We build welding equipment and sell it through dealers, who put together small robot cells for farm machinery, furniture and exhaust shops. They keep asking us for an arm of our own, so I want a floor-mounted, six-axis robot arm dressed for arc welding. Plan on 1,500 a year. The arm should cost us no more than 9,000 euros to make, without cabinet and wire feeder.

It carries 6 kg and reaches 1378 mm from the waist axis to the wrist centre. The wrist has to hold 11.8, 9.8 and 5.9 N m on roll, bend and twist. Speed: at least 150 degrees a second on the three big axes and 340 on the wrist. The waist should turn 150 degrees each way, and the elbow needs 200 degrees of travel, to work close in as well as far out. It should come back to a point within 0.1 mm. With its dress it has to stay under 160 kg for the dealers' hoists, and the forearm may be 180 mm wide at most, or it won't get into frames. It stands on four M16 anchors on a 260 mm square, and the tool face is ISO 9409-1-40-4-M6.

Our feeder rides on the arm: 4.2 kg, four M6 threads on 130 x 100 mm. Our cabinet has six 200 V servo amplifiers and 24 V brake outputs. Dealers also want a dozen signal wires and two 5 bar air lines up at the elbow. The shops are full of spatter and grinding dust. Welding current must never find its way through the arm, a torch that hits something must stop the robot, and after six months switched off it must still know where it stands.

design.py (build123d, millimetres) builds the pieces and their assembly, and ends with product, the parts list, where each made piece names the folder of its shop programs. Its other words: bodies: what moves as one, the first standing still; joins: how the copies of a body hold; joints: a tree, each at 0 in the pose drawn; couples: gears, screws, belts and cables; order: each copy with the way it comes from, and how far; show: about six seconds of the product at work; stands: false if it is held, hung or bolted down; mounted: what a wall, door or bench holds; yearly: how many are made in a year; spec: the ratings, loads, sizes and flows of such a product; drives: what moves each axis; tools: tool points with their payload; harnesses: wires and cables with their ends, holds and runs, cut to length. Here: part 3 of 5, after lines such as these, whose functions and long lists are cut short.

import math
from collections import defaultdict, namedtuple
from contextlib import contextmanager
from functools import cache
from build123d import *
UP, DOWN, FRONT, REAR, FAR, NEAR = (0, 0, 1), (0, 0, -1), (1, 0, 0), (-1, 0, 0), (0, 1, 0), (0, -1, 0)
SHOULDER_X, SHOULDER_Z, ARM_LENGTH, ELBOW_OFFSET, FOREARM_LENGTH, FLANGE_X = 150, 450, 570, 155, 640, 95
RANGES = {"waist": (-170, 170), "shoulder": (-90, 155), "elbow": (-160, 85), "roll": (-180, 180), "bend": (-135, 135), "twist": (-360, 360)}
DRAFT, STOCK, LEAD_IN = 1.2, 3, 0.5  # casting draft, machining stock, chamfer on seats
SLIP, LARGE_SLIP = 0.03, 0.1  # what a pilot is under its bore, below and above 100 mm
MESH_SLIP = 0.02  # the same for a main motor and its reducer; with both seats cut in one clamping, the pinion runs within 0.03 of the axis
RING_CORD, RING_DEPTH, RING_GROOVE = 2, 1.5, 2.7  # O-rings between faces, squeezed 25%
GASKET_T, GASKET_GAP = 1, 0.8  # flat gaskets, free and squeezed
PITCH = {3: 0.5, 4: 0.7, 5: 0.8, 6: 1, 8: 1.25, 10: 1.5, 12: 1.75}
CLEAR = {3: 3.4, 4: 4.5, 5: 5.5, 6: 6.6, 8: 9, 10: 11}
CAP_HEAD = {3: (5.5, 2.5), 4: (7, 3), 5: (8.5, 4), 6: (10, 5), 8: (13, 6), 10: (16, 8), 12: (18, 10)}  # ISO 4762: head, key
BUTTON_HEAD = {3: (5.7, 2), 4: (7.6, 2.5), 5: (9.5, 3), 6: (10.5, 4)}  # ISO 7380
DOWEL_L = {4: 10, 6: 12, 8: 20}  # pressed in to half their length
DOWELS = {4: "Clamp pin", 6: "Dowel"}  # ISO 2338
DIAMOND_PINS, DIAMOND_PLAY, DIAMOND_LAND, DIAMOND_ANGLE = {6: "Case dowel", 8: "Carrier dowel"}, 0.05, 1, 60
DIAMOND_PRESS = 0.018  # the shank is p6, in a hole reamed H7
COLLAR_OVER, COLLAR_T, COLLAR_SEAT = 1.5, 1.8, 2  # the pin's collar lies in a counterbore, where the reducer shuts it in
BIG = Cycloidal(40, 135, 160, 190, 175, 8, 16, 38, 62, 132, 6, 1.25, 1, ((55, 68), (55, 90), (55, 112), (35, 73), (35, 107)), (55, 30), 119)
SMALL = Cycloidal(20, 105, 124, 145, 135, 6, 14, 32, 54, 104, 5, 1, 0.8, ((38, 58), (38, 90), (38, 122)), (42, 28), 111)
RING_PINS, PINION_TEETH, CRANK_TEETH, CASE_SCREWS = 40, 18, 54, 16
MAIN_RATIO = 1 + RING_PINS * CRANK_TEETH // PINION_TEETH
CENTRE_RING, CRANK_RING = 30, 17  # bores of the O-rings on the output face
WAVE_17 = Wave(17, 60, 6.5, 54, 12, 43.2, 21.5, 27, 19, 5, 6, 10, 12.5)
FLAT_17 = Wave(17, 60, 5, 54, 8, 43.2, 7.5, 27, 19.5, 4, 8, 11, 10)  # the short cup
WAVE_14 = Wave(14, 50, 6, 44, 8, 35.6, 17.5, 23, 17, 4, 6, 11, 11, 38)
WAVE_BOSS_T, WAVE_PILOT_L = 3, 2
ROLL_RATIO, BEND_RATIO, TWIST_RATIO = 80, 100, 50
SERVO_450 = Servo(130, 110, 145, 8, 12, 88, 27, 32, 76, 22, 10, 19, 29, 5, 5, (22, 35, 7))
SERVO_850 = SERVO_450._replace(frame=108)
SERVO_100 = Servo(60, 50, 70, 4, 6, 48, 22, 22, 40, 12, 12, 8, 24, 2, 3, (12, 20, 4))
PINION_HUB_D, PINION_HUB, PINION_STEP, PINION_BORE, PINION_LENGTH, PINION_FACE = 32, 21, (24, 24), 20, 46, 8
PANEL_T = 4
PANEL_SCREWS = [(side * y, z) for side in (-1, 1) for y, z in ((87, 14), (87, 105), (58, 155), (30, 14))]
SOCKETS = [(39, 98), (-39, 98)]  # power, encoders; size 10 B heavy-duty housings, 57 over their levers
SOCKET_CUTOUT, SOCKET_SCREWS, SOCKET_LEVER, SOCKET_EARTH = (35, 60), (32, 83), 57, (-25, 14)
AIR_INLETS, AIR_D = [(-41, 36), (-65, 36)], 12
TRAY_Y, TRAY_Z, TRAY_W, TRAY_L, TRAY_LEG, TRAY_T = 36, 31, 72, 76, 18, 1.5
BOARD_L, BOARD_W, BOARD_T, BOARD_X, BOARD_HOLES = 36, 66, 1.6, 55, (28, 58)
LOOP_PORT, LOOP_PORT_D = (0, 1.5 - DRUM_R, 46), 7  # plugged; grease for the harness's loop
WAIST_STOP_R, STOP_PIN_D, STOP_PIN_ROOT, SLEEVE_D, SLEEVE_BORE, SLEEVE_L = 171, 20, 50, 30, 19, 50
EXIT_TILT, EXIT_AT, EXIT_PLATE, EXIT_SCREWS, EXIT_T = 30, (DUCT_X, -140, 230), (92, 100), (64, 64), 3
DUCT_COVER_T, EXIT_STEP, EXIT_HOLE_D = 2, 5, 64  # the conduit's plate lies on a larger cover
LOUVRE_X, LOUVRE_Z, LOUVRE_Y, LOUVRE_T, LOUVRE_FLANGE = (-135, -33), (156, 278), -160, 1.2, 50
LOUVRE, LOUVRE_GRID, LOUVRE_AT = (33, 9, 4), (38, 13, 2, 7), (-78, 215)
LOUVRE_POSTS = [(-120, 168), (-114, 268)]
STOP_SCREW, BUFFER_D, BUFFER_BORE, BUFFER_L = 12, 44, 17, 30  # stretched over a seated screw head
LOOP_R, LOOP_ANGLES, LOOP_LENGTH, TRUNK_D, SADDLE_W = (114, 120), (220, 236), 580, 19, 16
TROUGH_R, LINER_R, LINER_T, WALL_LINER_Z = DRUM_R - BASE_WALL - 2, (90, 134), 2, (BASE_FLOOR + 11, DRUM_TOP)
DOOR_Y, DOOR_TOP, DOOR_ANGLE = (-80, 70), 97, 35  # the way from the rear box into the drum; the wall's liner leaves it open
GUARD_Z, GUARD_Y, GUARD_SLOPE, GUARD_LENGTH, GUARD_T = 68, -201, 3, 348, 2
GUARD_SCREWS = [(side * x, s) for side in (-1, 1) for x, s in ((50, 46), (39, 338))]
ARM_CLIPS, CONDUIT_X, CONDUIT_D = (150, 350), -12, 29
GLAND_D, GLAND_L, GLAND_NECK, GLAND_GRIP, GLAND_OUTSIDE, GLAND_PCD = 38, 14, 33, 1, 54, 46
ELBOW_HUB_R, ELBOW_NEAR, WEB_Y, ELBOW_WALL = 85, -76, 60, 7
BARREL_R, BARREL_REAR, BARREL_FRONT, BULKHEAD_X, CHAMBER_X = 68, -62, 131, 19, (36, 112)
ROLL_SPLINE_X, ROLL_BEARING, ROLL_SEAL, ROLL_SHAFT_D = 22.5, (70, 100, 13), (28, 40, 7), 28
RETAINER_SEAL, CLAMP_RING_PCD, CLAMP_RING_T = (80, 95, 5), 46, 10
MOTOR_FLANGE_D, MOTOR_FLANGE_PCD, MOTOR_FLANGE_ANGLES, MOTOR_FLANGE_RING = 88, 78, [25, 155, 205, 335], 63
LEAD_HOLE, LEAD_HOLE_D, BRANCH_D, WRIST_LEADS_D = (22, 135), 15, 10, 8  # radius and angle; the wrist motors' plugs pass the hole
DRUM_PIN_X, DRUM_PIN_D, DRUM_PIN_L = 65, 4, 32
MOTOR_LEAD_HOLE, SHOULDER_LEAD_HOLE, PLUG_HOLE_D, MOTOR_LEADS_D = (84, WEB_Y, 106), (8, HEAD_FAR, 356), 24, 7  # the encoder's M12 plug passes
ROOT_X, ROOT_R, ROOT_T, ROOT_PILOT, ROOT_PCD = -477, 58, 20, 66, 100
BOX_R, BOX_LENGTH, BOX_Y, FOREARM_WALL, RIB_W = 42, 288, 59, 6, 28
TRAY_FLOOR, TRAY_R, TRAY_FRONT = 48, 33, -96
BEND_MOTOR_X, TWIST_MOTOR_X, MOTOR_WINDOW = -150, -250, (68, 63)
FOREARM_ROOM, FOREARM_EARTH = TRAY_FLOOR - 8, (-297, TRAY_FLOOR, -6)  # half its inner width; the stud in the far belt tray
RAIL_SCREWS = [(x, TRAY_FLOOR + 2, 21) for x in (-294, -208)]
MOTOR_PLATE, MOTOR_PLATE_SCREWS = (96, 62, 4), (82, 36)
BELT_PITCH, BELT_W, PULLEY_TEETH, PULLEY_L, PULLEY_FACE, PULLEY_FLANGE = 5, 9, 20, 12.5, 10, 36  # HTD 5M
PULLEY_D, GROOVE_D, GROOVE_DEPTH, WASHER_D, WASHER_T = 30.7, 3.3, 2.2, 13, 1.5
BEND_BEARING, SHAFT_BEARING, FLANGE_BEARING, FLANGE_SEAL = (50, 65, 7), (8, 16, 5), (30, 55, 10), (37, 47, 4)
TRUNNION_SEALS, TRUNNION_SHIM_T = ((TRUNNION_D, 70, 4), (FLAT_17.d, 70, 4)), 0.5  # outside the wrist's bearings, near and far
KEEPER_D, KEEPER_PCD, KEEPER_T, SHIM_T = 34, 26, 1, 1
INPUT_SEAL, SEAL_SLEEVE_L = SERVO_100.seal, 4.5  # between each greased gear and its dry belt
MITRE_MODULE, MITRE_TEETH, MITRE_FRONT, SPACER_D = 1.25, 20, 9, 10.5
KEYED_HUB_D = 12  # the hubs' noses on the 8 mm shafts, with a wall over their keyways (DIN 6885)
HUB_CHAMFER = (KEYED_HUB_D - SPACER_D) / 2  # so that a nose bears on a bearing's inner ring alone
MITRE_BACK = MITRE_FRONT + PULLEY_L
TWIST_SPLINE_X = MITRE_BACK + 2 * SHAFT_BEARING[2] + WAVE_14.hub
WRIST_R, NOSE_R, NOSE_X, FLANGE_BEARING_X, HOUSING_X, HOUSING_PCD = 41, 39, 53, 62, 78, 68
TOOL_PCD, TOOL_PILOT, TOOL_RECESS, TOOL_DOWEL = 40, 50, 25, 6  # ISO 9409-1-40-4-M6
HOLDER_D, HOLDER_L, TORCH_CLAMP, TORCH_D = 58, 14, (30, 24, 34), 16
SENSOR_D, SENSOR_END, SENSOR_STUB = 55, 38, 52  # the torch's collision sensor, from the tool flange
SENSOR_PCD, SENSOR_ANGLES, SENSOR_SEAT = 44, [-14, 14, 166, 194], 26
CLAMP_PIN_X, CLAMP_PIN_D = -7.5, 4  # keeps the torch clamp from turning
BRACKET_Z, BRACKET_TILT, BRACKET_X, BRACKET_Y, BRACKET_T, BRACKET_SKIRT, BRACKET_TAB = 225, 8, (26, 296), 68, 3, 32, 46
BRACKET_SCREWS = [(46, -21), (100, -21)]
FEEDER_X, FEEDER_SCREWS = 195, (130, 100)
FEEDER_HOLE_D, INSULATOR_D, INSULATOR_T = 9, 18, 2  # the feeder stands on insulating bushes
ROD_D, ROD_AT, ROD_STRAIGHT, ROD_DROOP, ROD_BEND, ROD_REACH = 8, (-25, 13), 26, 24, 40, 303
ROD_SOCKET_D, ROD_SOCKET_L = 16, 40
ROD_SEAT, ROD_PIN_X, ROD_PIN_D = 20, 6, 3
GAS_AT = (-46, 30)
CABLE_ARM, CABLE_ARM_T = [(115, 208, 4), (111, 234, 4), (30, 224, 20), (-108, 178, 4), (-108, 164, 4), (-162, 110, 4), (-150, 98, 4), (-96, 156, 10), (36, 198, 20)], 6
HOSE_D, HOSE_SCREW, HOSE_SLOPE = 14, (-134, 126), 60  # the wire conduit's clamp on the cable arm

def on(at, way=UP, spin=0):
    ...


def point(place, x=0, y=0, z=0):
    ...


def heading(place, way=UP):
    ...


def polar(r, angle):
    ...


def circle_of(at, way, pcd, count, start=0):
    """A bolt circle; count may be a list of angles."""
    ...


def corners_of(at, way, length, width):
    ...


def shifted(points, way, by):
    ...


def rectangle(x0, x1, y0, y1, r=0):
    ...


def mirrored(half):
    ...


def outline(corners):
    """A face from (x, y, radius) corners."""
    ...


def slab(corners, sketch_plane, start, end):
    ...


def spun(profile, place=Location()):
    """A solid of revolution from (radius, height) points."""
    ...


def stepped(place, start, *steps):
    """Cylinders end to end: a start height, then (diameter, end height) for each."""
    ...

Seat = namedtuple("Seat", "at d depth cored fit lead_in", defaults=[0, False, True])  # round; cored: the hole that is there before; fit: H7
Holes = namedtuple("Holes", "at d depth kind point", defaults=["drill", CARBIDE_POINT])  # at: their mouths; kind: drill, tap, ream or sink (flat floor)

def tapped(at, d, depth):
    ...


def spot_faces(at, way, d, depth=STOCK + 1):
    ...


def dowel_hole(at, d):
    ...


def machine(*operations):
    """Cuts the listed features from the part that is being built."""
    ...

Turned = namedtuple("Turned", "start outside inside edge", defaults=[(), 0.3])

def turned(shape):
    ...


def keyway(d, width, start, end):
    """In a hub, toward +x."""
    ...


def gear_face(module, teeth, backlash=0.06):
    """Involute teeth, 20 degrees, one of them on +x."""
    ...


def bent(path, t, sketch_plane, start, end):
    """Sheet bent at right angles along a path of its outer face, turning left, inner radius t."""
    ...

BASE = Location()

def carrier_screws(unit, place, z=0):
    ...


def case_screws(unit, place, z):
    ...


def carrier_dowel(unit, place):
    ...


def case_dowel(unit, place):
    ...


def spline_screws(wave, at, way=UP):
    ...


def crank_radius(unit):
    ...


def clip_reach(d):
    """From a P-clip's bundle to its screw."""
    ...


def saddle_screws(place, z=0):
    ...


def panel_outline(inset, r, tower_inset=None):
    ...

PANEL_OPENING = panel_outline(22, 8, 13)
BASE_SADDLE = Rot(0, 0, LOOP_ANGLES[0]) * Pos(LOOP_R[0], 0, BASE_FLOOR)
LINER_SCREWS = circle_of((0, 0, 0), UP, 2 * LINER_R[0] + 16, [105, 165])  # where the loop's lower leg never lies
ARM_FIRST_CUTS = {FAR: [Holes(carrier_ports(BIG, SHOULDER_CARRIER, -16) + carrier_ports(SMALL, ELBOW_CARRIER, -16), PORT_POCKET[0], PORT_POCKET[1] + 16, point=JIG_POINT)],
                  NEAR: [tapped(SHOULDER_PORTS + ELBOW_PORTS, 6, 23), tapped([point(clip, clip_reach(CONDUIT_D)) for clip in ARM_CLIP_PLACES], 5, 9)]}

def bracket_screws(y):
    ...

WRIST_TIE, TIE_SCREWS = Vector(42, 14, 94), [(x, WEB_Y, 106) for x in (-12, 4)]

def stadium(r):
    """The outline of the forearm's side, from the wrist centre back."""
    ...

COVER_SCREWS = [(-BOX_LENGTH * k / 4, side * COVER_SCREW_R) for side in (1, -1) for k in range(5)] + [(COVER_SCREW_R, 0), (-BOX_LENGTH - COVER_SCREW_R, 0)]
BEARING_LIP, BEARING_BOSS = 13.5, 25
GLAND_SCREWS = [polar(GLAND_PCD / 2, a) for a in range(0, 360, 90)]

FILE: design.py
# ---------------------------------------------------------------- Sheet, rubber, rod and board

SOCKET_HOLES = [(p.X, p.Y) for y, z in SOCKETS for p in corners_of((y, z, 0), UP, *SOCKET_SCREWS)]
TRAY_HOLES = [(TRAY_Y + side * 24, TRAY_Z + 11) for side in (-1, 1)]
EARTH_STUD = (-16, 34)


@cache
def make_connector_plate():
    with BuildPart() as plate:
        with BuildSketch():
            add(outline(panel_outline(4, 6)))
            with Locations(SOCKETS):
                RectangleRounded(*SOCKET_CUTOUT, 3, mode=Mode.SUBTRACT)
        extrude(amount=PANEL_T)
        for spots, d in ((PANEL_SCREWS, CLEAR[5]), (AIR_INLETS, AIR_D), (SOCKET_HOLES + TRAY_HOLES + [EARTH_STUD], 4)):
            with Locations(spots):
                Hole(d / 2)
    return plate.part


@cache
def make_connector_gasket():
    with BuildPart() as gasket:
        with BuildSketch():
            add(outline(panel_outline(5, 6)))
            add(outline(PANEL_OPENING), mode=Mode.SUBTRACT)
            with Locations(PANEL_SCREWS):
                Circle(CLEAR[5] / 2, mode=Mode.SUBTRACT)
        extrude(amount=GASKET_T)
    return gasket.part


BOARD_POSTS = [(p.X, p.Y) for p in corners_of((BOARD_X, 0, 0), UP, *BOARD_HOLES)]
STANDOFF_D, STANDOFF_L, CELL_D, CELL_L, CELL_X, CLINCH_D = 4.2, 8, 14.5, 50, 26, 6.4


@cache
def make_battery_tray():
    with BuildPart() as tray:
        add(bent([(0, TRAY_LEG), (0, 0), (TRAY_L, 0)], TRAY_T, Plane.XZ, -TRAY_W / 2, TRAY_W / 2))
        with Locations(BOARD_POSTS):
            Hole(STANDOFF_D / 2)
        with Locations((CELL_X - clip_reach(CELL_D), 0)):
            Hole(CLINCH_D / 2)
        with Locations([on((0, y - TRAY_Y, z - TRAY_Z), REAR) for y, z in TRAY_HOLES]):
            Hole(CLEAR[4] / 2)
    return tray.part


TIE_WALL, TIE_T, TIE_LEG, TIE_LEG_X, TIE_HOLE_D = WEB_Y - ELBOW_WALL, 1.5, 20, (-20, 12), 5
TIE_PLAN = [(TIE_LEG_X[0], 36, 4), (30, 36, 12), (30, 7, 4), (54, 7, 4), (54, 46, 20), (TIE_LEG_X[1], 46, 2)]
TIE_HOLES = [(WRIST_TIE.X + side * 6, WRIST_TIE.Y) for side in (-1, 1)]


@cache
def make_tie_bracket():
    with BuildPart() as bracket:
        add(bent([(0, WRIST_TIE.Z), (TIE_WALL, WRIST_TIE.Z), (TIE_WALL, WRIST_TIE.Z + TIE_LEG)], TIE_T, Plane.YZ, BARREL_REAR, BARREL_FRONT))
        add(slab([*TIE_PLAN, *[(x, WEB_Y, 0) for x in TIE_LEG_X[::-1]]], Plane.XY, 0, ELBOW_OFFSET), mode=Mode.INTERSECT)
        with Locations([(*at, WRIST_TIE.Z) for at in TIE_HOLES]):
            Hole(TIE_HOLE_D / 2)
        with Locations([on(at, FAR) for at in TIE_SCREWS]):
            Hole(CLINCH_D / 2)
    return bracket.part


# A rail under the forearm's roof carries the wrist harness past the twist motor. Each tie has its x, y and heading
RAIL_Z, RAIL_LEG, RAIL_TAB, RAIL_HOLE_D = 32.5, 18, 16, 4
RAIL_TIES = [(-380, 4, 0), (-292, 26, 0), (-228, 26, -20), (-208, -2, -90)]
RAIL_HOLES = [Vector(x, y) + Vector(polar(side * 5, a + 90)) for x, y, a in RAIL_TIES for side in (-1, 1)]

def rail_plan(tab_end):
    (a, b), (c, d) = [(x - RAIL_TAB / 2, x + RAIL_TAB / 2) for x, _, _ in RAIL_SCREWS]
    edge = FOREARM_ROOM - 3 * TIE_T
    return [(-388, 14, 4), (-388, -6, 4), (-330, -6, 20), (-296, 16, 20), (-240, 16, 10), (-218, 8, 10), (-218, -10, 4), (-198, -10, 4), (-198, 20, 0),
            (d, edge, 0), (d, tab_end, 0), (c, tab_end, 0), (c, edge, 1), (b, edge, 1), (b, tab_end, 0), (a, tab_end, 0), (a, 26, 4), (-330, 14, 20)]


@cache
def make_lead_rail():
    with BuildPart() as rail:
        add(bent([(FOREARM_ROOM, RAIL_Z - RAIL_LEG), (FOREARM_ROOM, RAIL_Z), (-FOREARM_ROOM, RAIL_Z)], TIE_T, Plane.YZ, ROOT_X, 0))
        add(slab(rail_plan(BOX_Y), Plane.XY, 0, BOX_R), mode=Mode.INTERSECT)
        with Locations(RAIL_HOLES):
            Hole(RAIL_HOLE_D / 2)
        with Locations([on(at, FAR) for at in RAIL_SCREWS]):
            Hole(CLINCH_D / 2)
    return rail.part


@cache
def make_battery_board():
    with BuildPart() as board:
        with BuildSketch():
            Rectangle(BOARD_L, BOARD_W)
            with GridLocations(*BOARD_HOLES, 2, 2):
                Circle(3.2 / 2, mode=Mode.SUBTRACT)
        extrude(amount=BOARD_T)
    return board.part


def louvre_hood(sunk):
    length, width, height = LOUVRE
    with BuildPart() as hood:
        add(slab([(-width / 2, -sunk, 0), (width / 2, -sunk, 0), (-width / 2, height - sunk, 0)], Plane.YZ, -length / 2, length / 2))
        add(slab(mirrored([(length / 2, -sunk, 0), (length / 2 - height - 1, height + 1 - sunk, 0)]), Plane.XZ, -width, width), mode=Mode.INTERSECT)
    return hood.part


@cache
def make_louvre_cover():
    """Lies with its inner face on z = 0; x and y are the head's x and z."""
    (x0, x1), (y0, y1), t = LOUVRE_X, LOUVRE_Z, LOUVRE_T
    relief, back = 4 * t, t - LOUVRE_FLANGE
    with BuildPart() as cover:
        with BuildSketch():
            Polygon((x0 + 2 * t, y0), (x1, y0), (x1, y1 - 2 * t), (x0 + relief, y1 - 2 * t), (x0 + relief, y1 - relief), (x0 + 2 * t, y1 - relief), align=None)
        extrude(amount=t)
        add(bent([(y1, back), (y1, t), (y1 - 3 * t, t)], t, Plane.YZ, x0 + relief, x1))
        add(bent([(x0 + 3 * t, t), (x0, t), (x0, back)], t, Plane.XZ, relief - y1, -y0))
        with Locations(LOUVRE_AT), GridLocations(*LOUVRE_GRID):
            add(louvre_hood(-t))
            add(louvre_hood(0), mode=Mode.SUBTRACT)
        with Locations(LOUVRE_POSTS):
            Hole(CLEAR[5] / 2)
    return cover.part


@cache
def make_duct_cover():
    with BuildPart() as cover:
        with BuildSketch():
            RectangleRounded(*EXIT_PLATE, 8)
            Circle(GLAND_OUTSIDE / 2 + 0.5, mode=Mode.SUBTRACT)
            with GridLocations(*EXIT_SCREWS, 2, 2):
                Circle(CLEAR[6] / 2, mode=Mode.SUBTRACT)
        extrude(amount=DUCT_COVER_T)
    return cover.part


@cache
def make_conduit_plate():
    with BuildPart() as plate:
        with BuildSketch():
            RectangleRounded(*[side - 2 * EXIT_STEP for side in EXIT_PLATE], 8)
            Circle(GLAND_NECK / 2, mode=Mode.SUBTRACT)
            with GridLocations(*EXIT_SCREWS, 2, 2):
                Circle(CLEAR[6] / 2, mode=Mode.SUBTRACT)
            with Locations(GLAND_SCREWS):
                Circle(3 / 2, mode=Mode.SUBTRACT)
        extrude(amount=EXIT_T)
    return plate.part


@cache
def make_gland_ring():
    with BuildPart() as ring:
        add(plain_ring(GLAND_NECK, GLAND_OUTSIDE, EXIT_T))
        with Locations(GLAND_SCREWS):
            Hole(CLEAR[3] / 2)
    return ring.part


@cache
def make_conduit_guard():
    with BuildPart() as guard:
        with BuildSketch():
            add(outline(mirrored([(74, 0, 4), (61, 44, 120), (45, GUARD_LENGTH, 4)])))
            with Locations((0, -48)):
                Circle(62, mode=Mode.SUBTRACT)  # the arch that the conduit comes in under
            with Locations(GUARD_SCREWS):
                Circle(CLEAR[5] / 2, mode=Mode.SUBTRACT)
        extrude(amount=GUARD_T)
    return guard.part


@cache
def make_side_gasket():
    with BuildPart() as gasket:
        with BuildSketch():
            add(stadium(BOX_R))
            add(stadium(TRAY_R), mode=Mode.SUBTRACT)
            with Locations(COVER_SCREWS):
                Circle(4.2 / 2, mode=Mode.SUBTRACT)
        extrude(amount=GASKET_T)
    return gasket.part


@cache
def make_motor_plate():
    """Slides on its slots to tension the belt to 20 N a strand"""
    with BuildPart() as plate:
        with BuildSketch():
            RectangleRounded(*MOTOR_PLATE[:2], 10)
            Circle(SERVO_100.pilot / 2 + 0.1, mode=Mode.SUBTRACT)
            with PolarLocations(SERVO_100.pcd / 2, 4, 45):
                Circle(4 / 2, mode=Mode.SUBTRACT)
            with GridLocations(*MOTOR_PLATE_SCREWS, 2, 2):
                SlotCenterToCenter(3, CLEAR[4], mode=Mode.SUBTRACT)
        extrude(amount=MOTOR_PLATE[2])
    return plate.part


def shaft_washer(d):
    with BuildPart() as washer:
        with BuildSketch():
            Circle(d / 2)
            Circle(3.2 / 2, mode=Mode.SUBTRACT)
        extrude(amount=WASHER_T)
    return washer.part


@cache
def make_pulley_flange():
    return shaft_washer(PULLEY_FLANGE)


@cache
def make_end_washer():
    return shaft_washer(WASHER_D)


CLAMP_DISC_T = FLANGE_BEARING_X - TWIST_SPLINE_X - WAVE_14.cup


@cache
def make_bearing_clamp_disc():
    """Between flexspline and tool flange; it clamps the bearing's inner ring"""
    with BuildPart() as plate:
        with BuildSketch():
            Circle(FLANGE_SEAL[0] / 2)
            Circle(WAVE_14.bore / 2 + 0.1, mode=Mode.SUBTRACT)
            with PolarLocations(WAVE_14.boss_pcd / 2, WAVE_14.boss_screws):
                Circle(WAVE_14.boss_screw / 2 + 0.1, mode=Mode.SUBTRACT)
        extrude(amount=CLAMP_DISC_T)
    return plate.part


@cache
def make_bearing_keeper():
    """Holds an input shaft's bearings in their seat against the wave generator's thrust"""
    with BuildPart() as keeper:
        with BuildSketch():
            Circle(KEEPER_D / 2)
            Circle(BEARING_LIP / 2, mode=Mode.SUBTRACT)
            with PolarLocations(KEEPER_PCD / 2, 3, 90):
                Circle(CLEAR[3] / 2, mode=Mode.SUBTRACT)
        extrude(amount=KEEPER_T)
    return keeper.part


def plain_ring(bore, d, length):
    with BuildPart() as ring:
        with BuildSketch():
            Circle(d / 2)
            Circle(bore / 2, mode=Mode.SUBTRACT)
        extrude(amount=length)
    return ring.part


@cache
def make_trunnion_shim():
    return plain_ring(BEND_BEARING[0] + 0.4, BEND_BEARING[0] + 4, TRUNNION_SHIM_T)


@cache
def make_flange_shim():
    return plain_ring(FLANGE_BEARING[0] + 0.2, FLANGE_SEAL[0] - 1, SHIM_T)


@cache
def make_stop_buffer():
    return plain_ring(BUFFER_BORE, BUFFER_D, BUFFER_L)


@cache
def make_stop_sleeve():
    return plain_ring(SLEEVE_BORE, SLEEVE_D, SLEEVE_L)


LINER_GAP = [(*tuple(point(BASE_SADDLE, x, y))[:2], r) for x, y, r in rectangle(-27, 22, -SADDLE_W / 2 - 1, SADDLE_W / 2 + 1)]


@cache
def make_coil_liner():
    """The lower leg of the waist's loop lies on it; it is cut away round the saddle"""
    with BuildPart() as liner:
        add(plain_ring(2 * LINER_R[0], 2 * LINER_R[1], LINER_T))
        add(slab(LINER_GAP, Plane.XY, 0, LINER_T), mode=Mode.SUBTRACT)
        with Locations(LINER_SCREWS):
            Hole(CLEAR[5] / 2)
    return liner.part


WALL_LINER_R, LINER_SEAM = TROUGH_R + 0.04, 0.1  # the strip is trimmed over-long for its bore; the seam is in degrees


@cache
def make_wall_liner():
    """The waist's loop leans on it; its ends meet over the door"""
    low, high = WALL_LINER_Z
    with BuildPart() as liner:
        for gap, foot in ((DOOR_ANGLE, low), (LINER_SEAM / 2, DOOR_TOP)):
            with BuildSketch(Plane.XZ.rotated((0, 0, 180 + gap))):
                add(outline(rectangle(WALL_LINER_R - LINER_T, WALL_LINER_R, foot, high)))
            revolve(axis=Axis.Z, revolution_arc=360 - 2 * gap)
        add(stepped(on(LOOP_PORT, FAR), 0, (LOOP_PORT_D, 20)), mode=Mode.SUBTRACT)
    return liner.part


BRACKET_TAB_X = BRACKET_X[1] + 3 * BRACKET_T
FEEDER_HOLES = corners_of((FEEDER_X, 0, 0), UP, *FEEDER_SCREWS)


@cache
def make_feeder_bracket():
    """A channel that straddles the elbow housing, its top face on z = 0, with a tab turned up in front."""
    side, t = BRACKET_Y + BRACKET_T, BRACKET_T
    with BuildPart() as bracket:
        add(bent([(side, -BRACKET_SKIRT), (side, 0), (-side, 0), (-side, -BRACKET_SKIRT)], t, Plane.YZ, *BRACKET_X))
        add(bent([(BRACKET_X[1], -t), (BRACKET_TAB_X, -t), (BRACKET_TAB_X, BRACKET_TAB)], t, Plane.XZ, 3 * t - side, side - 3 * t))
        with Locations(FEEDER_HOLES):
            Hole(FEEDER_HOLE_D / 2)
        with Locations([on((x, 0, z), NEAR) for x, z in BRACKET_SCREWS]):
            Hole(CLEAR[6] / 2)
        for (y, z), d in ((ROD_AT, CLEAR[8]), (GAS_AT, AIR_D)):
            with Locations(on((BRACKET_TAB_X, y, z), FRONT)):
                Hole(d / 2)
    return bracket.part


CABLE_ARM_HOLES = [(p.X, p.Z) for p in bracket_screws(0)]


@cache
def make_cable_arm():
    with BuildPart() as arm:
        with BuildSketch():
            add(outline(CABLE_ARM))
            with Locations(CABLE_ARM_HOLES):
                Circle(CLEAR[6] / 2, mode=Mode.SUBTRACT)
            with Locations(HOSE_SCREW):
                Circle(CLEAR[5] / 2, mode=Mode.SUBTRACT)
        extrude(amount=CABLE_ARM_T)
    return arm.part


@cache
def make_support_rod():
    with BuildPart() as rod:
        with BuildLine(Plane.XZ):
            Line((0, 0), (ROD_STRAIGHT, 0))
            bend = JernArc((ROD_STRAIGHT, 0), (1, 0), ROD_BEND, -ROD_DROOP)
            Line(bend @ 1, bend @ 1 + (bend % 1) * ROD_REACH)
        with BuildSketch(Plane.YZ):
            Circle(ROD_D / 2)
        sweep()
        with Locations((ROD_PIN_X, 0)):
            Hole(ROD_PIN_D / 2)
    return rod.part


# ---------------------------------------------------------------- Bought parts

def hexagon(flats, start, end):
    return slab([(*polar(flats / math.sqrt(3), 60 * k), 0) for k in range(6)], Plane.XY, start, end)


@cache
def make_cap_screw(d, length):
    head, key = CAP_HEAD[d]
    with BuildPart() as screw:
        add(turned(Turned(-length, ((d, 0), (head, d)), edge=d / 16)))
        add(hexagon(key, 0.45 * d, d), mode=Mode.SUBTRACT)
    return screw.part


@cache
def make_button_screw(d, length):
    head, key = BUTTON_HEAD[d]
    with BuildPart() as screw:
        add(spun([(0, -length), (0.4 * d, -length), (d / 2, 0.1 * d - length), (d / 2, 0), (head / 2, 0), (head / 2, 0.1 * d), (0.4 * head, 0.35 * d), (0.22 * head, 0.55 * d), (0, 0.55 * d)]))
        add(hexagon(key, 0.15 * d, d), mode=Mode.SUBTRACT)
    return screw.part


@cache
def make_set_screw(d, length):
    with BuildPart() as screw:
        add(turned(Turned(-length, ((d, 0),), edge=d / 10)))
        add(hexagon(d / 2, -0.4 * length, 0), mode=Mode.SUBTRACT)
    return screw.part


@cache
def make_nut(d, flats, height):
    with BuildPart() as nut:
        add(hexagon(flats, 0, height))
        Hole(d / 2)
    return nut.part


@cache
def make_sleeve(bore, d, length):
    with BuildPart() as sleeve:
        add(turned(Turned(0, ((d, length),), ((bore, length),), 0.2)))
    return sleeve.part


@cache
def make_dowel(d):
    with BuildPart() as pin:
        add(turned(Turned(0, ((d, DOWEL_L[d]),), edge=d / 10)))
    return pin.part


@cache
def make_diamond_pin(d):
    """A round shank, a collar just under the joint's face at z = 0, and a head that is relieved but for a land toward +y and one toward -y."""
    shank, collar, r, lead = (d + DIAMOND_PRESS) / 2, (d + COLLAR_OVER) / 2, (d - DIAMOND_PLAY) / 2, d / 10
    foot, under, over, top = -COLLAR_SEAT - d, -COLLAR_SEAT, COLLAR_T - COLLAR_SEAT, DOWEL_L[d] / 2
    tip = math.sqrt(r ** 2 - (DIAMOND_LAND / 2) ** 2) + DIAMOND_LAND / 2 / math.tan(math.radians(DIAMOND_ANGLE / 2))
    side = tip * math.tan(math.radians(DIAMOND_ANGLE / 2))
    with BuildPart() as pin:
        add(spun([(0, foot), (shank - lead, foot), (shank, foot + lead), (shank, under), (collar, under), (collar, over), (r, over), (r, top - lead), (r - lead, top), (0, top)]))
        with BuildSketch(Plane.XY.offset(over)):
            Circle(d)
            Polygon((side, 0), (0, tip), (-side, 0), (0, -tip), align=None, mode=Mode.SUBTRACT)
        extrude(amount=top - over, mode=Mode.SUBTRACT)
    return pin.part


@cache
def make_key(width, length):
    with BuildPart() as key:
        with BuildSketch():
            SlotOverall(length, width, rotation=90)
        extrude(amount=width)
    return key.part


@cache
def make_o_ring(bore, cord):
    with BuildPart() as ring:
        Torus((bore + cord) / 2, cord / 2)
    return ring.part


@cache
def make_lip_seal(bore, d, width):
    d += 0.2  # the rubber jacket's oversize
    with BuildPart() as seal:
        add(spun([(bore / 2 + 1, 0), (d / 2, 0), (d / 2, width), (d / 2 - 1.2, width), (d / 2 - 1.2, 1.2), (bore / 2 + 2.2, 1.2), (bore / 2 + 1.6, width - 0.5), (bore / 2, width - 1), (bore / 2, width - 1.6)]))
    return seal.part


@cache
def make_grease_fitting():
    with BuildPart() as nipple:
        add(spun([(0.8, -5), (3, -5), (3, 3), (2.4, 4), (2.4, 5.5), (3.25, 7.2), (2, 9.5), (0.8, 9.5)]))
        add(hexagon(7, 0, 3))
    return nipple.part


@cache
def make_bearing_ring(size, outer):
    bore, d, width = size
    middle, rib = ((bore + d) / 4, (d - bore) / 9) if bore > 10 else (bore / 2 + round(0.16 * (d - bore), 1) + 0.1, 0)
    r = middle - rib / 2 + (0.1 if outer else -0.1)
    race = [(r, width), (r, 0.8 * width), (r + rib, width / 2), (r, 0.2 * width), (r, 0)]
    seat, edge = (d / 2, -0.3) if outer else (bore / 2, 0.3)
    with BuildPart() as ring:
        add(spun([(seat + edge, 0), (seat, 0.3), (seat, width - 0.3), (seat + edge, width)] + race))
    return ring.part


def reducer_heights(unit):
    """Where the output flange ends, how thick a disc is, and where the hold flange begins."""
    low, high = unit.front + 5, unit.back + 10
    return low, (high - low - 0.3) / 2, high


def crank_places(unit):
    return [(side * crank_radius(unit), 0) for side in (1, -1)]


def carrier_post(unit, play, start, end):
    r = unit.pin_circle / 2
    return slab(mirrored([(0.12 * r + play, 0.36 * r - play, 3), (0.3 * r + 2 * play, 0.78 * r + play, 5)]), Plane.XY, start, end)


@cache
def make_reducer_case(unit):
    low, thick, high = reducer_heights(unit)
    groove, bore = unit.back + 4, unit.pin_circle + 10
    with BuildPart() as case:
        add(stepped(BASE, 4, (unit.pilot, unit.front), (unit.flange, unit.back), (unit.pilot - MESH_SLIP, groove), (unit.pilot - 3.2, groove + 2.8), (unit.pilot - MESH_SLIP, unit.back + 12), (unit.pilot - 8, unit.length)))
        add(stepped(BASE, 0, (unit.output + 0.2, low - 10), (bore, low), (unit.pin_circle, high), (bore - 4, unit.length)), mode=Mode.SUBTRACT)
        with BuildSketch(Plane.XY.offset(low)), PolarLocations(unit.pin_circle / 2, RING_PINS):
            Circle(unit.pin / 2)
        extrude(amount=high - low)
        with Locations(case_screws(unit, BASE, 0)):
            Hole(CLEAR[unit.screw] / 2)
        machine({UP: [dowel_hole(case_dowel(unit, BASE), 6)]})
    return case.part


@cache
def make_reducer_carrier(unit):
    """Output flange, posts and hold flange, with the two angular-contact main bearings on them."""
    low, thick, high = reducer_heights(unit)
    race = unit.pin_circle + 9.9
    with BuildPart() as carrier:
        add(stepped(BASE, 0, (unit.output - LARGE_SLIP, low - 9.9), (race, low - 0.1), (unit.pin_circle - 10, low)))
        add(stepped(BASE, high, (unit.pin_circle - 10, high + 0.1), (race - 4, unit.length)))
        with PolarLocations(0, 2):
            add(carrier_post(unit, 0, low, high))
        Hole(unit.module * 14)
        with Locations(crank_places(unit)):
            Hole(unit.module * 8 + 0.03)
        add([stepped(on(p), 0, (10, low - 2)) for p in carrier_screws(unit, BASE)], mode=Mode.SUBTRACT)
        machine({DOWN: [dowel_hole(carrier_dowel(unit, BASE), 8)]})
    return carrier.part


@cache
def make_reducer_crank(unit):
    low, thick, high = reducer_heights(unit)
    gear = unit.motor - SERVO_450.shoulder - PINION_LENGTH + 1
    with BuildPart() as crank:
        add(stepped(BASE, 6, (unit.module * 16, gear + 7)))
        extrude(Pos(0, 0, gear) * Rot(0, 0, 180 / CRANK_TEETH) * gear_face(unit.module, CRANK_TEETH, 0.1), 7, dir=UP)
        for side, z in ((1, low + 0.1), (-1, high - 0.1 - thick)):
            add(stepped(Pos(side * unit.throw, 0), z, (unit.module * 28, z + thick)))
    return crank.part


@cache
def make_cycloid_disc(unit):
    def lobe(t):
        pin = Vector(polar(unit.pin_circle / 2, t))
        swing = Vector(polar(unit.throw, RING_PINS * t))
        return pin - swing - (pin - swing * RING_PINS).normalized() * (unit.pin / 2 + 0.2)

    thick, steps = reducer_heights(unit)[1], (0, 0.05, 0.15, 0.35, 0.65, 0.85, 0.95)
    with BuildPart() as wheel:
        extrude(Face(Wire.make_polygon([lobe(360 * (k + s) / (RING_PINS - 1)) for k in range(RING_PINS - 1) for s in steps])), thick, dir=UP)
        Hole(unit.module * 14)
        with Locations(crank_places(unit)):
            Hole(unit.module * 14 + 0.04)
        with PolarLocations(0, 2):
            add(carrier_post(unit, unit.throw + 1, 0, thick), mode=Mode.SUBTRACT)
    return wheel.part


@cache
def make_circular_spline(wave):
    pilot = ((wave.pilot - SLIP, 0),) if wave.pilot else ()
    with BuildPart() as ring:
        add(turned(Turned(-WAVE_PILOT_L * len(pilot), (*pilot, (wave.d - SLIP, wave.width)), ((wave.pitch_d + 0.1, wave.width),))))
        with Locations(spline_screws(wave, (0, 0, 0))):
            Hole(3.5 / 2)
    return ring.part


@cache
def make_flexspline(wave):
    r, boss, low = wave.pitch_d / 2 - 0.1, wave.boss / 2, -wave.cup
    with BuildPart() as cup:
        add(spun([(wave.bore / 2, low), (boss, low), (boss, low + 1), (r - 1.5, low + 1), (r, low + 2.5), (r, wave.width), (r - 0.6, wave.width), (r - 0.6, low + 2.8),
                  (r - 1.8, low + 1.6), (boss, low + 1.6), (boss, low + WAVE_BOSS_T), (wave.bore / 2, low + WAVE_BOSS_T)]))
        with PolarLocations(wave.boss_pcd / 2, wave.boss_screws):
            Hole(CLEAR[wave.boss_screw] / 2)
    return cup.part


@cache
def make_wave_plug(wave):
    with BuildPart() as plug:
        add(turned(Turned(0, ((wave.pitch_d - 1.6, wave.width - 0.3), (15, wave.hub - 1.5), (KEYED_HUB_D, wave.hub)), ((SERVO_100.shaft, wave.hub),), 0.2)))
        add(spun([(KEYED_HUB_D / 2, wave.hub - HUB_CHAMFER), (KEYED_HUB_D / 2, wave.hub), (SPACER_D / 2, wave.hub)]), mode=Mode.SUBTRACT)
        add(keyway(SERVO_100.shaft, SERVO_100.key, 0, wave.hub), mode=Mode.SUBTRACT)
    return plug.part


def motor_stack(motor):
    """The stator's outside and bore, and its two ends."""
    return 0.86 * motor.square, 0.5 * motor.square, 8 - motor.frame, -motor.plate - 4


def motor_sockets(motor):
    """The mouths of the power and the encoder socket; both face -x."""
    cap = Vector(-motor.encoder_d / 2 - 5, 0, -motor.frame - motor.brake - motor.encoder / 2)
    if motor.square < 100:
        return cap + Vector(0, 7, 0), cap - Vector(0, 7, 0)
    return Vector(-0.43 * motor.square - 8, 0, -motor.frame - motor.brake / 2), cap


def motor_nose(motor):
    return motor.plate / 3 + 1


def motor_key(motor):
    return on((motor.shaft / 2 - 0.6 * motor.key, 0, (motor.shoulder + motor.tip) / 2), FRONT)


@cache
def make_motor_frame(motor):
    outside, bore, rear, front = motor_stack(motor)
    with BuildPart() as frame:
        with BuildSketch():
            Rectangle(motor.square, motor.square)
            Circle(motor.pcd / 2 + 1.25 * motor.screw, mode=Mode.INTERSECT)
            with PolarLocations(motor.pcd / 2, 4, 45):
                Circle(CLEAR[motor.screw] / 2, mode=Mode.SUBTRACT)
        extrude(amount=-motor.plate)
        with BuildSketch():
            RegularPolygon(0.485 * motor.square, 8, major_radius=False, rotation=22.5)
        extrude(amount=-motor.frame)
        add(turned(Turned(-1, ((motor.pilot - (MESH_SLIP if motor.pilot > 100 else SLIP), motor_nose(motor)),), edge=LEAD_IN)))
        add(stepped(BASE, -motor.frame, (motor.collar + 0.06, rear - 1), (outside, front + 1), (motor.collar + 0.06, 10)), mode=Mode.SUBTRACT)
        add(stepped(BASE, motor_nose(motor) - motor.seal[2], (motor.seal[1], 10)), mode=Mode.SUBTRACT)
    return frame.part


@cache
def make_motor_stator(motor):
    outside, bore, rear, front = motor_stack(motor)
    coil = motor.square / 10
    with BuildPart() as stator:
        add(turned(Turned(rear, ((outside - coil, rear + coil), (outside, front - coil), (outside - coil, front)), ((bore + coil, rear + coil), (bore, front - coil), (bore + coil, front)), 1)))
    return stator.part


@cache
def make_motor_rotor(motor):
    outside, bore, rear, front = motor_stack(motor)
    with BuildPart() as rotor:
        add(stepped(BASE, -motor.frame - motor.brake - 8, (motor.collar, rear - 0.9), (motor.collar + 5, rear + 6), (bore - 1, front - 6), (motor.collar + 5, front + 0.9),
                    (motor.collar, motor.shoulder), (motor.shaft, motor.tip)))
        add(stepped(BASE, motor.tip - 3 * motor.end_screw, (motor.end_screw, motor.tip)), mode=Mode.SUBTRACT)
        add(motor_key(motor) * make_key(motor.key, 3 * motor.key), mode=Mode.SUBTRACT)
    return rotor.part


@cache
def make_motor_brake(motor):
    power = motor_sockets(motor)[0]
    with BuildPart() as brake:
        add(turned(Turned(-motor.frame - motor.brake, ((0.86 * motor.square, -motor.frame),), ((motor.collar + 0.4, -motor.frame),), 1.5)))
        if motor.square > 100:
            add(slab(rectangle(-11, 11, power.Z - 11, power.Z + 11, 2), Plane.YZ, power.X + 6, power.X + 12))
            add(stepped(on(power, FRONT), 0, (17, 6)))  # sealed M17 socket
    return brake.part


@cache
def make_motor_encoder(motor):
    front, socket = -motor.frame - motor.brake, motor_sockets(motor)[1]
    with BuildPart() as encoder:
        add(turned(Turned(front - motor.encoder, ((motor.encoder_d, front),), edge=2)))
        if motor.square > 100:
            add(stepped(on(socket, FRONT), 0, (12, 3), (16, 8)))  # sealed M12 socket
        else:
            add(slab(rectangle(-14, 14, socket.Z - 7, socket.Z + 7, 2), Plane.YZ, socket.X, socket.X + 13))
        add(stepped(BASE, front - 10, (motor.collar + 0.4, front)), mode=Mode.SUBTRACT)
    return encoder.part


@cache
def make_mitre_gear():
    """Straight teeth; the cone's apex is the origin."""
    m, r = MITRE_MODULE, MITRE_MODULE * MITRE_TEETH / 2
    rise, toe = m / math.sqrt(2), 0.77
    bore, lead_in = SERVO_100.shaft / 2, 0.3
    flank = [(0.5 * m, -1.25 * m), (0.6 * m, -0.6 * m), (0.84 * m, 0), (1.12 * m, 0.5 * m), (1.6 * m, 1.2 * m)]

    def gap(scale):
        return Plane(origin=(r * scale, 0, r * scale), x_dir=(0, -1, 0), z_dir=(1, 0, 1)) * outline(mirrored([(x * scale, y * scale, 0) for x, y in flank]))

    with BuildPart() as gear:
        add(spun([(0, MITRE_FRONT), (toe * (r + rise), MITRE_FRONT), (r + rise, r - rise), (r - 2, r + 2), (7.5, r + 2), (7.5, 16.5),
                  (KEYED_HUB_D / 2, 16.5), (KEYED_HUB_D / 2, MITRE_BACK - HUB_CHAMFER), (SPACER_D / 2, MITRE_BACK), (0, MITRE_BACK)]))
        with PolarLocations(0, MITRE_TEETH):
            add(Solid.make_loft([gap(0.6).outer_wire(), gap(1.1).outer_wire()], True), mode=Mode.SUBTRACT)
        with Locations(on((0, 0, MITRE_FRONT), DOWN)):
            CounterSinkHole(bore, bore + lead_in, counter_sink_angle=90)
        add(keyway(SERVO_100.shaft, SERVO_100.key, 0, MITRE_BACK), mode=Mode.SUBTRACT)
    return gear.part


@cache
def make_belt(centres):
    r = PULLEY_D / 2
    with BuildPart() as belt:
        with BuildSketch():
            with Locations((-centres / 2, 0)):
                SlotCenterToCenter(centres, 2 * r + 3.2)
                SlotCenterToCenter(centres, 2 * r + 0.04, mode=Mode.SUBTRACT)
                with GridLocations(BELT_PITCH, 2 * r - 1, centres // BELT_PITCH - 4, 2):
                    Circle(1.5)
        extrude(amount=BELT_W / 2, both=True)
    return belt.part


@cache
def make_band_clip(d):
    with BuildPart() as clip:
        with BuildSketch(Plane.XZ):
            add(outline(rectangle(1, clip_reach(d) + 6, 0, 2)))
            with Locations((0, d / 2 + 2)):
                Circle(d / 2 + 2)
                Circle(d / 2, mode=Mode.SUBTRACT)
        extrude(amount=6, both=True)
        with Locations((clip_reach(d), 0)):
            Hole(5.3 / 2)
    return clip.part


@cache
def make_saddle():
    reach = clip_reach(TRUNK_D) + 5
    with BuildPart() as saddle:
        with BuildSketch(Plane.XZ):
            add(outline(rectangle(-reach, reach, 0, 2)))
            add(outline(rectangle(-TRUNK_D / 2 - 2, TRUNK_D / 2 + 2, 0, TRUNK_D / 2 + 2)))
            with Locations((0, TRUNK_D / 2 + 2)):
                Circle(TRUNK_D / 2 + 2)
                Circle(TRUNK_D / 2, mode=Mode.SUBTRACT)
        extrude(amount=SADDLE_W / 2, both=True)
        with Locations(saddle_screws(BASE)):
            Hole(5.3 / 2)
    return saddle.part


@cache
def make_cable_bush(bore, d, length):
    with BuildPart() as bush:
        add(turned(Turned(-length, ((d + 0.6, 0), (d + 2 + d // 16, 2)), ((bore, 2),), 0.6)))
    return bush.part


@cache
def make_gland_insert():
    """As squeezed; its necks line both holes."""
    end = EXIT_T + 1.5
    with BuildPart() as insert:
        add(turned(Turned(-GLAND_L - EXIT_T, ((GLAND_NECK, -GLAND_L - 0.3), (GLAND_D, 0.3), (GLAND_NECK, end)), ((CONDUIT_D - GLAND_GRIP, end),), 0.6)))
    return insert.part


@cache
def make_heavy_duty_socket():
    half = SOCKET_LEVER / 2
    with BuildPart() as socket:
        add(slab(rectangle(-21.5, 21.5, -46.5, 46.5, 4), Plane.XY, 0, 4))
        add(slab(rectangle(-21, 21, -36.5, 36.5, 5), Plane.XY, 4, 28))
        add(slab(rectangle(-18, 18, -33, 33, 3), Plane.XY, 10, 28), mode=Mode.SUBTRACT)
        add(slab(rectangle(-17, 17, -29, 29, 3), Plane.XY, -8, 24))  # the contact insert
        add(slab(rectangle(-5, 5, SOCKET_EARTH[0] - 3, SOCKET_EARTH[0] + 3), Plane.XY, -SOCKET_EARTH[1], 0))  # the terminal of its leading earth contact
        add(slab(rectangle(-half, half, -8, 50, 4), Plane.XY, 17, 22) - slab(rectangle(4 - half, half - 4, -9, 46), Plane.XY, 17, 22))  # the lock lever
        add(stepped(on((0, -4, 19.5), FRONT), 1 - half, (4, half - 1)))
        with GridLocations(*SOCKET_SCREWS, 2, 2):
            Hole(CLEAR[4] / 2)
            add(stepped(BASE, 4, (8, 30)), mode=Mode.SUBTRACT)
    return socket.part


BULKHEAD_L = 14


@cache
def make_bulkhead_fitting(bore):
    with BuildPart() as fitting:
        add(turned(Turned(-BULKHEAD_L, ((AIR_D, 4), (11, 13)))))
        add(hexagon(15, 0, 4))
        add(stepped(BASE, -BULKHEAD_L if bore < 8 else 5, (bore, 13)), mode=Mode.SUBTRACT)
    return fitting.part


GAS_INLET = (-16, 0, 11)


@cache
def make_gas_elbow():
    branch = on((0, 0, GAS_INLET[2]), REAR)
    with BuildPart() as elbow:
        add(turned(Turned(-BULKHEAD_L, ((AIR_D, 17),))))
        add([hexagon(15, 0, 4), stepped(branch, 0, (11, -GAS_INLET[0]))])
        add([stepped(BASE, -BULKHEAD_L, (6, 15)), stepped(branch, 0, (4, 6), (6, -GAS_INLET[0]))], mode=Mode.SUBTRACT)
    return elbow.part


@cache
def make_insulating_bush():
    with BuildPart() as bush:
        add(turned(Turned(0.1 - BRACKET_T / 2, ((FEEDER_HOLE_D - 0.2, 0), (INSULATOR_D, INSULATOR_T)), ((6.2, INSULATOR_T),), 0.2)))
    return bush.part


@cache
def make_clinch_nut():
    with BuildPart() as nut:
        add(stepped(BASE, -0.9, (CLINCH_D, 0), (8.7, 2)))
        Hole(5 / 2)
    return nut.part


SENSOR_SCREWS, SENSOR_GLAND = circle_of((0, 0, SENSOR_SEAT), UP, SENSOR_PCD, SENSOR_ANGLES), (0, -SENSOR_D / 2 - 4, SENSOR_END - 12)


@cache
def make_collision_sensor():
    x, y, z = SENSOR_GLAND
    with BuildPart() as sensor:
        add(turned(Turned(HOLDER_L, ((SENSOR_D, SENSOR_END), (28, SENSOR_END + 7), (22, SENSOR_STUB)), edge=0.8)))
        add(slab(rectangle(x - 3.5, x + 3.5, y - 3.5, y + 10, 3), Plane.XY, z, z + 10))
        machine({UP: [spot_faces(SENSOR_SCREWS, UP, 8, SENSOR_END - SENSOR_SEAT), Holes(SENSOR_SCREWS, CLEAR[4], SENSOR_SEAT - HOLDER_L),
                      tapped([(0, 0, SENSOR_STUB)], 6, 14), dowel_hole((CLAMP_PIN_X, 0, SENSOR_STUB), CLAMP_PIN_D)],
                 DOWN: [Seat((0, 0, HOLDER_L + 4), TOOL_RECESS, 4, fit=True)]})
    return sensor.part


FEEDER_SIZE = (164, 120, 92)


@cache
def make_wire_feeder():
    length, width, height = FEEDER_SIZE
    with BuildPart() as feeder:
        Box(length, width, height, align=(Align.CENTER, Align.CENTER, Align.MIN))
        fillet(feeder.edges().filter_by(Axis.Y), 8)
        add(turned(Turned(-40, ((92, 66), (44, 72), (16, 76)), edge=3)).moved(on((-42, 0, 80), NEAR)))  # feed motor
        add(slab(rectangle(46, 68, 48, 86, 3), Plane.XZ, width / 2 - 1, width / 2 + 8))  # door latch
        add(turned(Turned(length / 2 - 2, ((40, length / 2 + 30), (32, length / 2 + 62)), edge=2)).moved(on((0, 12, 69), FRONT)))  # torch socket
        add([stepped(on(p), 0, (6, 12)) for p in corners_of((0, 0, 0), UP, *FEEDER_SCREWS)], mode=Mode.SUBTRACT)
    return feeder.part


# ---------------------------------------------------------------- The pieces

BLUE, ZINC, STEEL, RUBBER = "#0a74e0 paint", "zinc steel", "bright steel", "black rubber"
A356, BAR, NBR = "aluminium A356", "aluminium 6061-T6", "rubber NBR"
C45, DC01, S235, S355 = "steel C45", "steel DC01", "mild steel S235", "structural steel S355"
pieces = {name: {"folder": name.lower().replace(" ", "_"), "material": material, "finish": finish} for material, finish, names in (
    ("cast iron", BLUE, ["Base"]),
    (A356, BLUE, ["Turning head", "Lower arm", "Elbow housing", "Forearm", "Wrist body"]),  # treated to T6 before they are machined
    ("aluminium A380", BLUE, ["Side cover", "Rear cover"]),
    ("case-hardening steel 16MnCr5", STEEL, ["Main pinion", "Elbow pinion"]),
    (C45, BLUE, ["Roll shaft", "Roll retainer", "Rod socket"]),
    (C45, STEEL, ["Roll clamp ring", "Bend trunnion", "Twist trunnion", "Bend hub", "Input shaft", "Cross shaft", "Bend shaft", "Bearing spacer", "Seal sleeve", "Tool flange"]),
    (BAR, BLUE, ["Gear holder", "Flange housing"]),
    (BAR, "aluminium", ["Roll motor flange", "Bend input cap", "Pulley", "Gland cup"]),
    (BAR, "grey anodised aluminium", ["Torch clamp"]),
    ("phenolic laminate", "#4a463f plastic", ["Tool holder"]),
    ("acetal (POM)", "white plastic", ["Coil drum"]),
    ("PP", "white plastic", ["Coil liner", "Wall liner"]),
    (DC01, BLUE, ["Louvre cover", "Conduit guard", "Gland ring"]),
    (DC01, ZINC, ["Battery tray", "Tie bracket", "Lead rail", "Duct cover", "Conduit plate", "Pulley flange", "End washer", "Bearing keeper"]),
    (DC01, STEEL, ["Trunnion shim", "Flange shim"]),
    (S235, BLUE, ["Connector plate", "Feeder bracket"]),
    (S235, ZINC, ["Motor plate"]),
    (S355, BLUE, ["Cable arm"]),
    (S355, STEEL, ["Bearing clamp disc", "Stop pin"]),
    ("alloy steel 42CrMo4", BLUE, ["Support rod"]),
    (NBR, RUBBER, ["Connector gasket", "Side gasket"]),
    ("TPU", "#0a74e0 plastic", ["Stop buffer", "Stop sleeve"]),  # 95 Shore A
    ("FR4", "green plastic", ["Battery board"])) for name in names}


def thread(d, start, end, male=False, pitch=None):
    return {"male": male, "d": d, "pitch": pitch or PITCH[d], "from": list(start), "to": list(end)}

def buy(name, sold_as, material=None, finish=None, grams=None, threads=None, **more):
    entry = dict(bought=sold_as, material=material, finish=finish, grams=grams, threads=threads, **more)
    pieces[name] = {key: value for key, value in entry.items() if value is not None}
    return name


for unit, torque, grams in ((BIG, 412, (3300, 3700, 330, 820)), (SMALL, 167, (1650, 1850, 180, 420))):
    sold_as, name = f"two-stage cycloidal reducer size {unit.size}, {MAIN_RATIO} to 1, {torque} N m, with main bearings and output seal", f"Reducer {unit.size}"
    buy(f"{name} case", sold_as, "alloy steel", "grey steel", grams[0])
    buy(f"{name} carrier", sold_as, "alloy steel", STEEL, grams[1], [thread(10, p, p + Vector(0, 0, reducer_heights(unit)[0] - 2)) for p in carrier_screws(unit, BASE)])
    buy(f"{name} crank", sold_as, "alloy steel", "blackened steel", grams[2])
    for letter in "AB":
        buy(f"{name} disc {letter}", sold_as, "bearing steel", "blackened steel", grams[3])
MOTORS = {SERVO_450: ("Motor 450 W", "450 W, 2.84 N m (peak 8.9), 3.8 A, to 3500 rpm", (1700, 2300, 1300, 1200, 300)),
          SERVO_850: ("Motor 850 W", "850 W, 5.39 N m (peak 13.8), 7.1 A, to 3500 rpm", (2000, 3400, 1900, 1200, 300)),
          SERVO_100: ("Motor 100 W", "100 W, 0.32 N m (peak 0.95), 0.9 A, to 6000 rpm", (210, 270, 150, 200, 70))}
for motor, (name, rating, grams) in MOTORS.items():
    sold_as = f"AC servo motor 200 V, {rating}, with 24 V spring brake and absolute encoder"
    buy(f"{name} frame", sold_as, "aluminium", "black paint", grams[0])
    buy(f"{name} stator", sold_as, "electrical steel", "copper", grams[1])
    buy(f"{name} rotor", sold_as, "alloy steel", STEEL, grams[2], [thread(motor.end_screw, (0, 0, motor.tip), (0, 0, motor.tip - 3 * motor.end_screw))])
    buy(f"{name} brake", sold_as, "steel", "black paint", grams[3])
    buy(f"{name} encoder", sold_as, "aluminium", "dark grey paint", grams[4])
for name, wave, rating, grams in (("Roll", WAVE_17, f"{ROLL_RATIO} to 1, 22 N m", (70, 30, 50)), ("Bend", FLAT_17, f"{BEND_RATIO} to 1, short cup, 16 N m", (52, 15, 38)),
                                  ("Twist", WAVE_14, f"{TWIST_RATIO} to 1, high torque, 7 N m", (45, 18, 27))):
    for part, finish, weight in zip(("circular spline", "flexspline", "wave generator"), ("grey steel", STEEL, STEEL), grams):
        buy(f"{name} {part}", f"{name.lower()} axis strain wave reducer, cup type with keyed hub, {wave.d} across, output {wave.boss_screws} x M{wave.boss_screw}, {rating}", "alloy steel", finish, weight)
for name, kind, size, grams in (("Roll bearing", "sealed crossed roller bearing", ROLL_BEARING, 175), ("Flange bearing", "crossed roller bearing", FLANGE_BEARING, 60),
                                ("Bend bearing", "thin section bearing 6810, sealed,", BEND_BEARING, 25)):
    for ring in ("inner", "outer"):
        buy(f"{name} {ring} ring", "{} {} x {} x {}".format(kind, *size), "bearing steel", STEEL, grams)
for name, number in (("Shaft bearing", 688), ("Cap bearing", 698), ("Tail bearing", 684)):
    for ring in ("inner", "outer"):
        buy(f"{name} {ring} ring", f"BEARING {number}")
for name, size, form, grams in (("Motor seal", SERVO_450.seal, "type A", 7), ("Input seal", INPUT_SEAL, "slim", 2), ("Roll seal", ROLL_SEAL, "type A", 8),
                                ("Retainer seal", RETAINER_SEAL, "slim", 18), ("Flange seal", FLANGE_SEAL, "slim", 4),
                                ("Near wrist seal", TRUNNION_SEALS[0], "slim", 10), ("Far wrist seal", TRUNNION_SEALS[1], "slim", 8)):
    buy(name, "rotary shaft seal {} x {} x {}, {}, nbr".format(*size, form), NBR, RUBBER, grams)
for name, centres in (("Bend belt", -BEND_MOTOR_X), ("Twist belt", -TWIST_MOTOR_X)):
    length = 2 * centres + PULLEY_TEETH * BELT_PITCH
    buy(name, f"timing belt round-tooth 5 mm, 9 wide, endless, {length} long, {length // BELT_PITCH} teeth", "rubber", RUBBER, length // 28, flexible=True)
buy("Harness clip", f"cushioned steel saddle clamp for a {TRUNK_D} mm bundle, two M5 holes", "steel", ZINC, 18)
for name, d in (("Conduit clip", CONDUIT_D), ("Battery clip", CELL_D), ("Hose clip", HOSE_D), ("Branch clip", BRANCH_D)):
    buy(name, f"cushioned steel loop clamp for a {d} mm bundle, one M5 hole", "steel", ZINC, 10)
for name, bore, hole, grams in (("Lead bush", WRIST_LEADS_D, LEAD_HOLE_D, 2), ("Motor lead bush", MOTOR_LEADS_D, PLUG_HOLE_D, 5)):
    buy(name, f"slit rubber cable bush {bore}, hole {hole}", NBR, RUBBER, grams)
buy("Conduit bush", f"slit rubber gland insert for a {CONDUIT_D} mm conduit, {GLAND_D} across", NBR, RUBBER, 12)
buy("Core plug", "rubber blanking plug 38, for a 37 mm hole", NBR, "blue rubber", 9)
for name, sold_as, finish in (("Air fitting", "bulkhead push-in union for 6 mm hose, M12x1", "brass"), ("Gas elbow", "bulkhead push-in elbow for 6 mm hose, M12x1", "brass"),
                              ("User socket", "panel socket M12, 17 pins, solder cups", "nickel")):
    buy(name, sold_as, "brass", finish, 18, [thread(AIR_D, (0, 0, 0), (0, 0, -BULKHEAD_L), True, 1)])
buy("Panel nut", "ISO4035 M12x1")
buy("Clinch nut", "CLINCH M5")
buy("Nut M5", "ISO4032 M5")
for d, name in DOWELS.items():
    buy(name, f"ISO2338 {d}x{DOWEL_L[d]}")
for (d, name), grams in zip(DIAMOND_PINS.items(), (2, 6)):
    buy(name, f"diamond locating pin with collar, hardened, shank {d} p6 x {d}, head {d - DIAMOND_PLAY:g} x {DOWEL_L[d] / 2:g}", "tool steel", STEEL, grams)
buy("Rod pin", f"slotted spring pin ISO 8752, {ROD_PIN_D} x {ROD_SOCKET_D}", "spring steel", BLUE, 0.6)
buy("Drum pin", f"slotted spring pin ISO 8752, {DRUM_PIN_D} x {DRUM_PIN_L}", "spring steel", ZINC, 2)
buy("Carrier washer", "ISO7089 M10", finish=BLUE)
buy("Insulating bush", f"insulating shoulder washer for M6, {INSULATOR_D} across", "PA6-GF30", "black plastic", 1)
buy("Earth washer", "ISO7089 M6")
buy("Toothed washer", "serrated lock washer DIN 6798 A 4.3", "spring steel", ZINC, 0.13)
buy("Standoff", "STANDOFF M3x8")
buy("Reducer 40 seal ring", f"ORING {BIG.pilot - 4}x2")
buy("Reducer 20 seal ring", f"ORING {SMALL.pilot - 4}x2")
for bore in (CENTRE_RING, CRANK_RING, SERVO_450.pilot, SERVO_100.pilot, MOTOR_FLANGE_RING):
    buy(f"O-ring {bore}", f"ORING {bore}x{RING_CORD}")
buy("Key 5", "parallel key DIN 6885 A 5 x 5 x 15", C45, STEEL, 3)
buy("Key 2", "parallel key DIN 6885 A 2 x 2 x 6", C45, STEEL, 0.2)
buy("Grease nipple", "short ball-head grease fitting M6, hexagon 7", "steel", BLUE, 3, [thread(6, (0, 0, 0), (0, 0, -5), True)])
buy("Mitre gear", "mitre gear, module 1.25, 20 teeth, hardened and lapped, bore 8 with keyway", "alloy steel", "blackened steel", 16)
buy("Controller socket", "heavy-duty bulkhead socket size 10 B, 42 male crimp contacts 10 A 250 V and a leading earth contact, lock lever", "aluminium", "grey paint", 230)
buy("Battery", "lithium cell 3.6 V, size AA, with leads", "steel", "purple plastic", 18)
buy("Collision sensor", "torch collision sensor 24 V, sprung breakaway seat 8 N m with an opening contact and lead", "aluminium", "grey anodised aluminium", 260,
    [thread(6, (0, 0, SENSOR_STUB), (0, 0, SENSOR_STUB - 14))])
buy("Wire feeder", "four-roll welding wire feeder 24 V 80 W with gas valve, robot mounted", "aluminium", "#2c2c2e paint", 4200, [thread(6, p, p + Vector(0, 0, 12)) for p in corners_of((0, 0, 0), UP, *FEEDER_SCREWS)])


# ---------------------------------------------------------------- Putting it together

# Cap screws are class 12.9. Screws and nuts go on with thread locker, plugs and the wrist's flanges with sealant, and pressed
# bearings with retaining compound; none of these is listed as a join
# Keys (N9), dowels (m6) and clinched standoffs are tight by their standards, and have their nominal sizes here
places, bodies, joins, joints, couples = defaultdict(list), defaultdict(list, base=[]), [], [], []
benches = [[]]  # the order of assembly, and below it the groups that are being built aside


def copy_of(name, body, place):
    places[name].append(place)
    bodies[body].append(f"{name}-{len(places[name])}")
    return bodies[body][-1]


def step(copies, way, travel=60, **how):
    benches[-1].append({"put": copies, **({"from": list(way), "travel": travel} if way else {}), **how})
    return copies


def put(name, body, place, side=UP, travel=60, press=None, **how):
    """One copy, brought in from a side of its own."""
    made = step([copy_of(name, body, place)], side and heading(place, side), travel, **how)[0]
    if press:
        joins.append([made, press, "press"])
    return made


@contextmanager
def aside(name, way, travel=200, **how):
    benches.append([])
    yield
    steps = benches.pop()
    benches[-1].append({"group": name, "steps": steps})
    step([f"@{name}"], way, travel, **how)


def fit_all(name, body, link, points, way, lift=0, travel=20, beside=None, path=None):
    copies = [copy_of(name, body, link * on(p, way)) for p in shifted(points, way, lift)]
    if beside:
        path = [list(heading(link, way) * travel), list(heading(link, beside) * 60)]
    return step(copies, None, path=path) if path else step(copies, heading(link, way), travel)


def screw(d, length, body, link, points, way, lift=0, kind="Cap", beside=None, path=None):
    standard = {"Cap": "ISO4762", "Painted cap": "ISO4762", "Button": "ISO7380", "Painted button": "ISO7380", "Plug": "ISO4026", "Set": "ISO4026"}[kind]
    name = buy(f"{kind} screw M{d}x{length}", f"{standard} M{d}x{length}", finish=BLUE if kind[0] == "P" else None)
    return fit_all(name, body, link, points, way, lift, length + 3, beside, path)


def dowel(d, body, link, at, way, pressed_into):
    put(DOWELS[d], body, link * on(at, way) * Pos(0, 0, -DOWEL_L[d] / 2), travel=DOWEL_L[d], press=pressed_into)


def diamond_pin(d, body, reducer, at, way, pressed_into):
    """Pressed in with its relieved sides toward the reducer's axis and away from it."""
    place = reducer * Pos(at) * Rot(0, 0, math.degrees(math.atan2(at.Y, at.X))) * on((0, 0, 0), way)
    put(DIAMOND_PINS[d], body, place, travel=DOWEL_L[d], press=pressed_into)


def bearing(name, place, shaft_body, housing_body, side=UP, travel=40):
    return step([copy_of(f"{name} inner ring", shaft_body, place), copy_of(f"{name} outer ring", housing_body, place)], heading(place, side), travel)


def hinge(name, on_body, moves, place, now=0):
    limits = {"range": [end - now for end in RANGES[name]]} if name in RANGES else {}
    joints.append({"name": name, "type": "hinge", "on": on_body, "moves": moves, "at": list(place.position), "axis": list(heading(place)), **limits})


def servo(axis, motor, body, place, turn=0):
    """A motor as the first step of a group; its rotor is a body of its own."""
    name, rotor = MOTORS[motor][0], f"{axis} rotor"
    fixed = [copy_of(f"{name} {part}", body, place) for part in ("frame", "stator", "brake", "encoder")]
    shaft = copy_of(f"{name} rotor", rotor, place * Rot(0, 0, turn))
    step(fixed + [shaft], None)
    put("Motor seal" if motor.square > 100 else "Input seal", body, place * Pos(0, 0, motor_nose(motor) - motor.seal[2]), press=fixed[0])
    put(f"Key {motor.key}", rotor, place * Rot(0, 0, turn) * motor_key(motor), travel=10, press=shaft)
    hinge(rotor, body, rotor, place)
    motors[axis] = Motor(motor, place, fixed[0], shaft, fixed[2] if motor.square > 100 else fixed[3], fixed[3])


Motor = namedtuple("Motor", "kind place frame rotor power encoder")
motors, earths = {}, {}
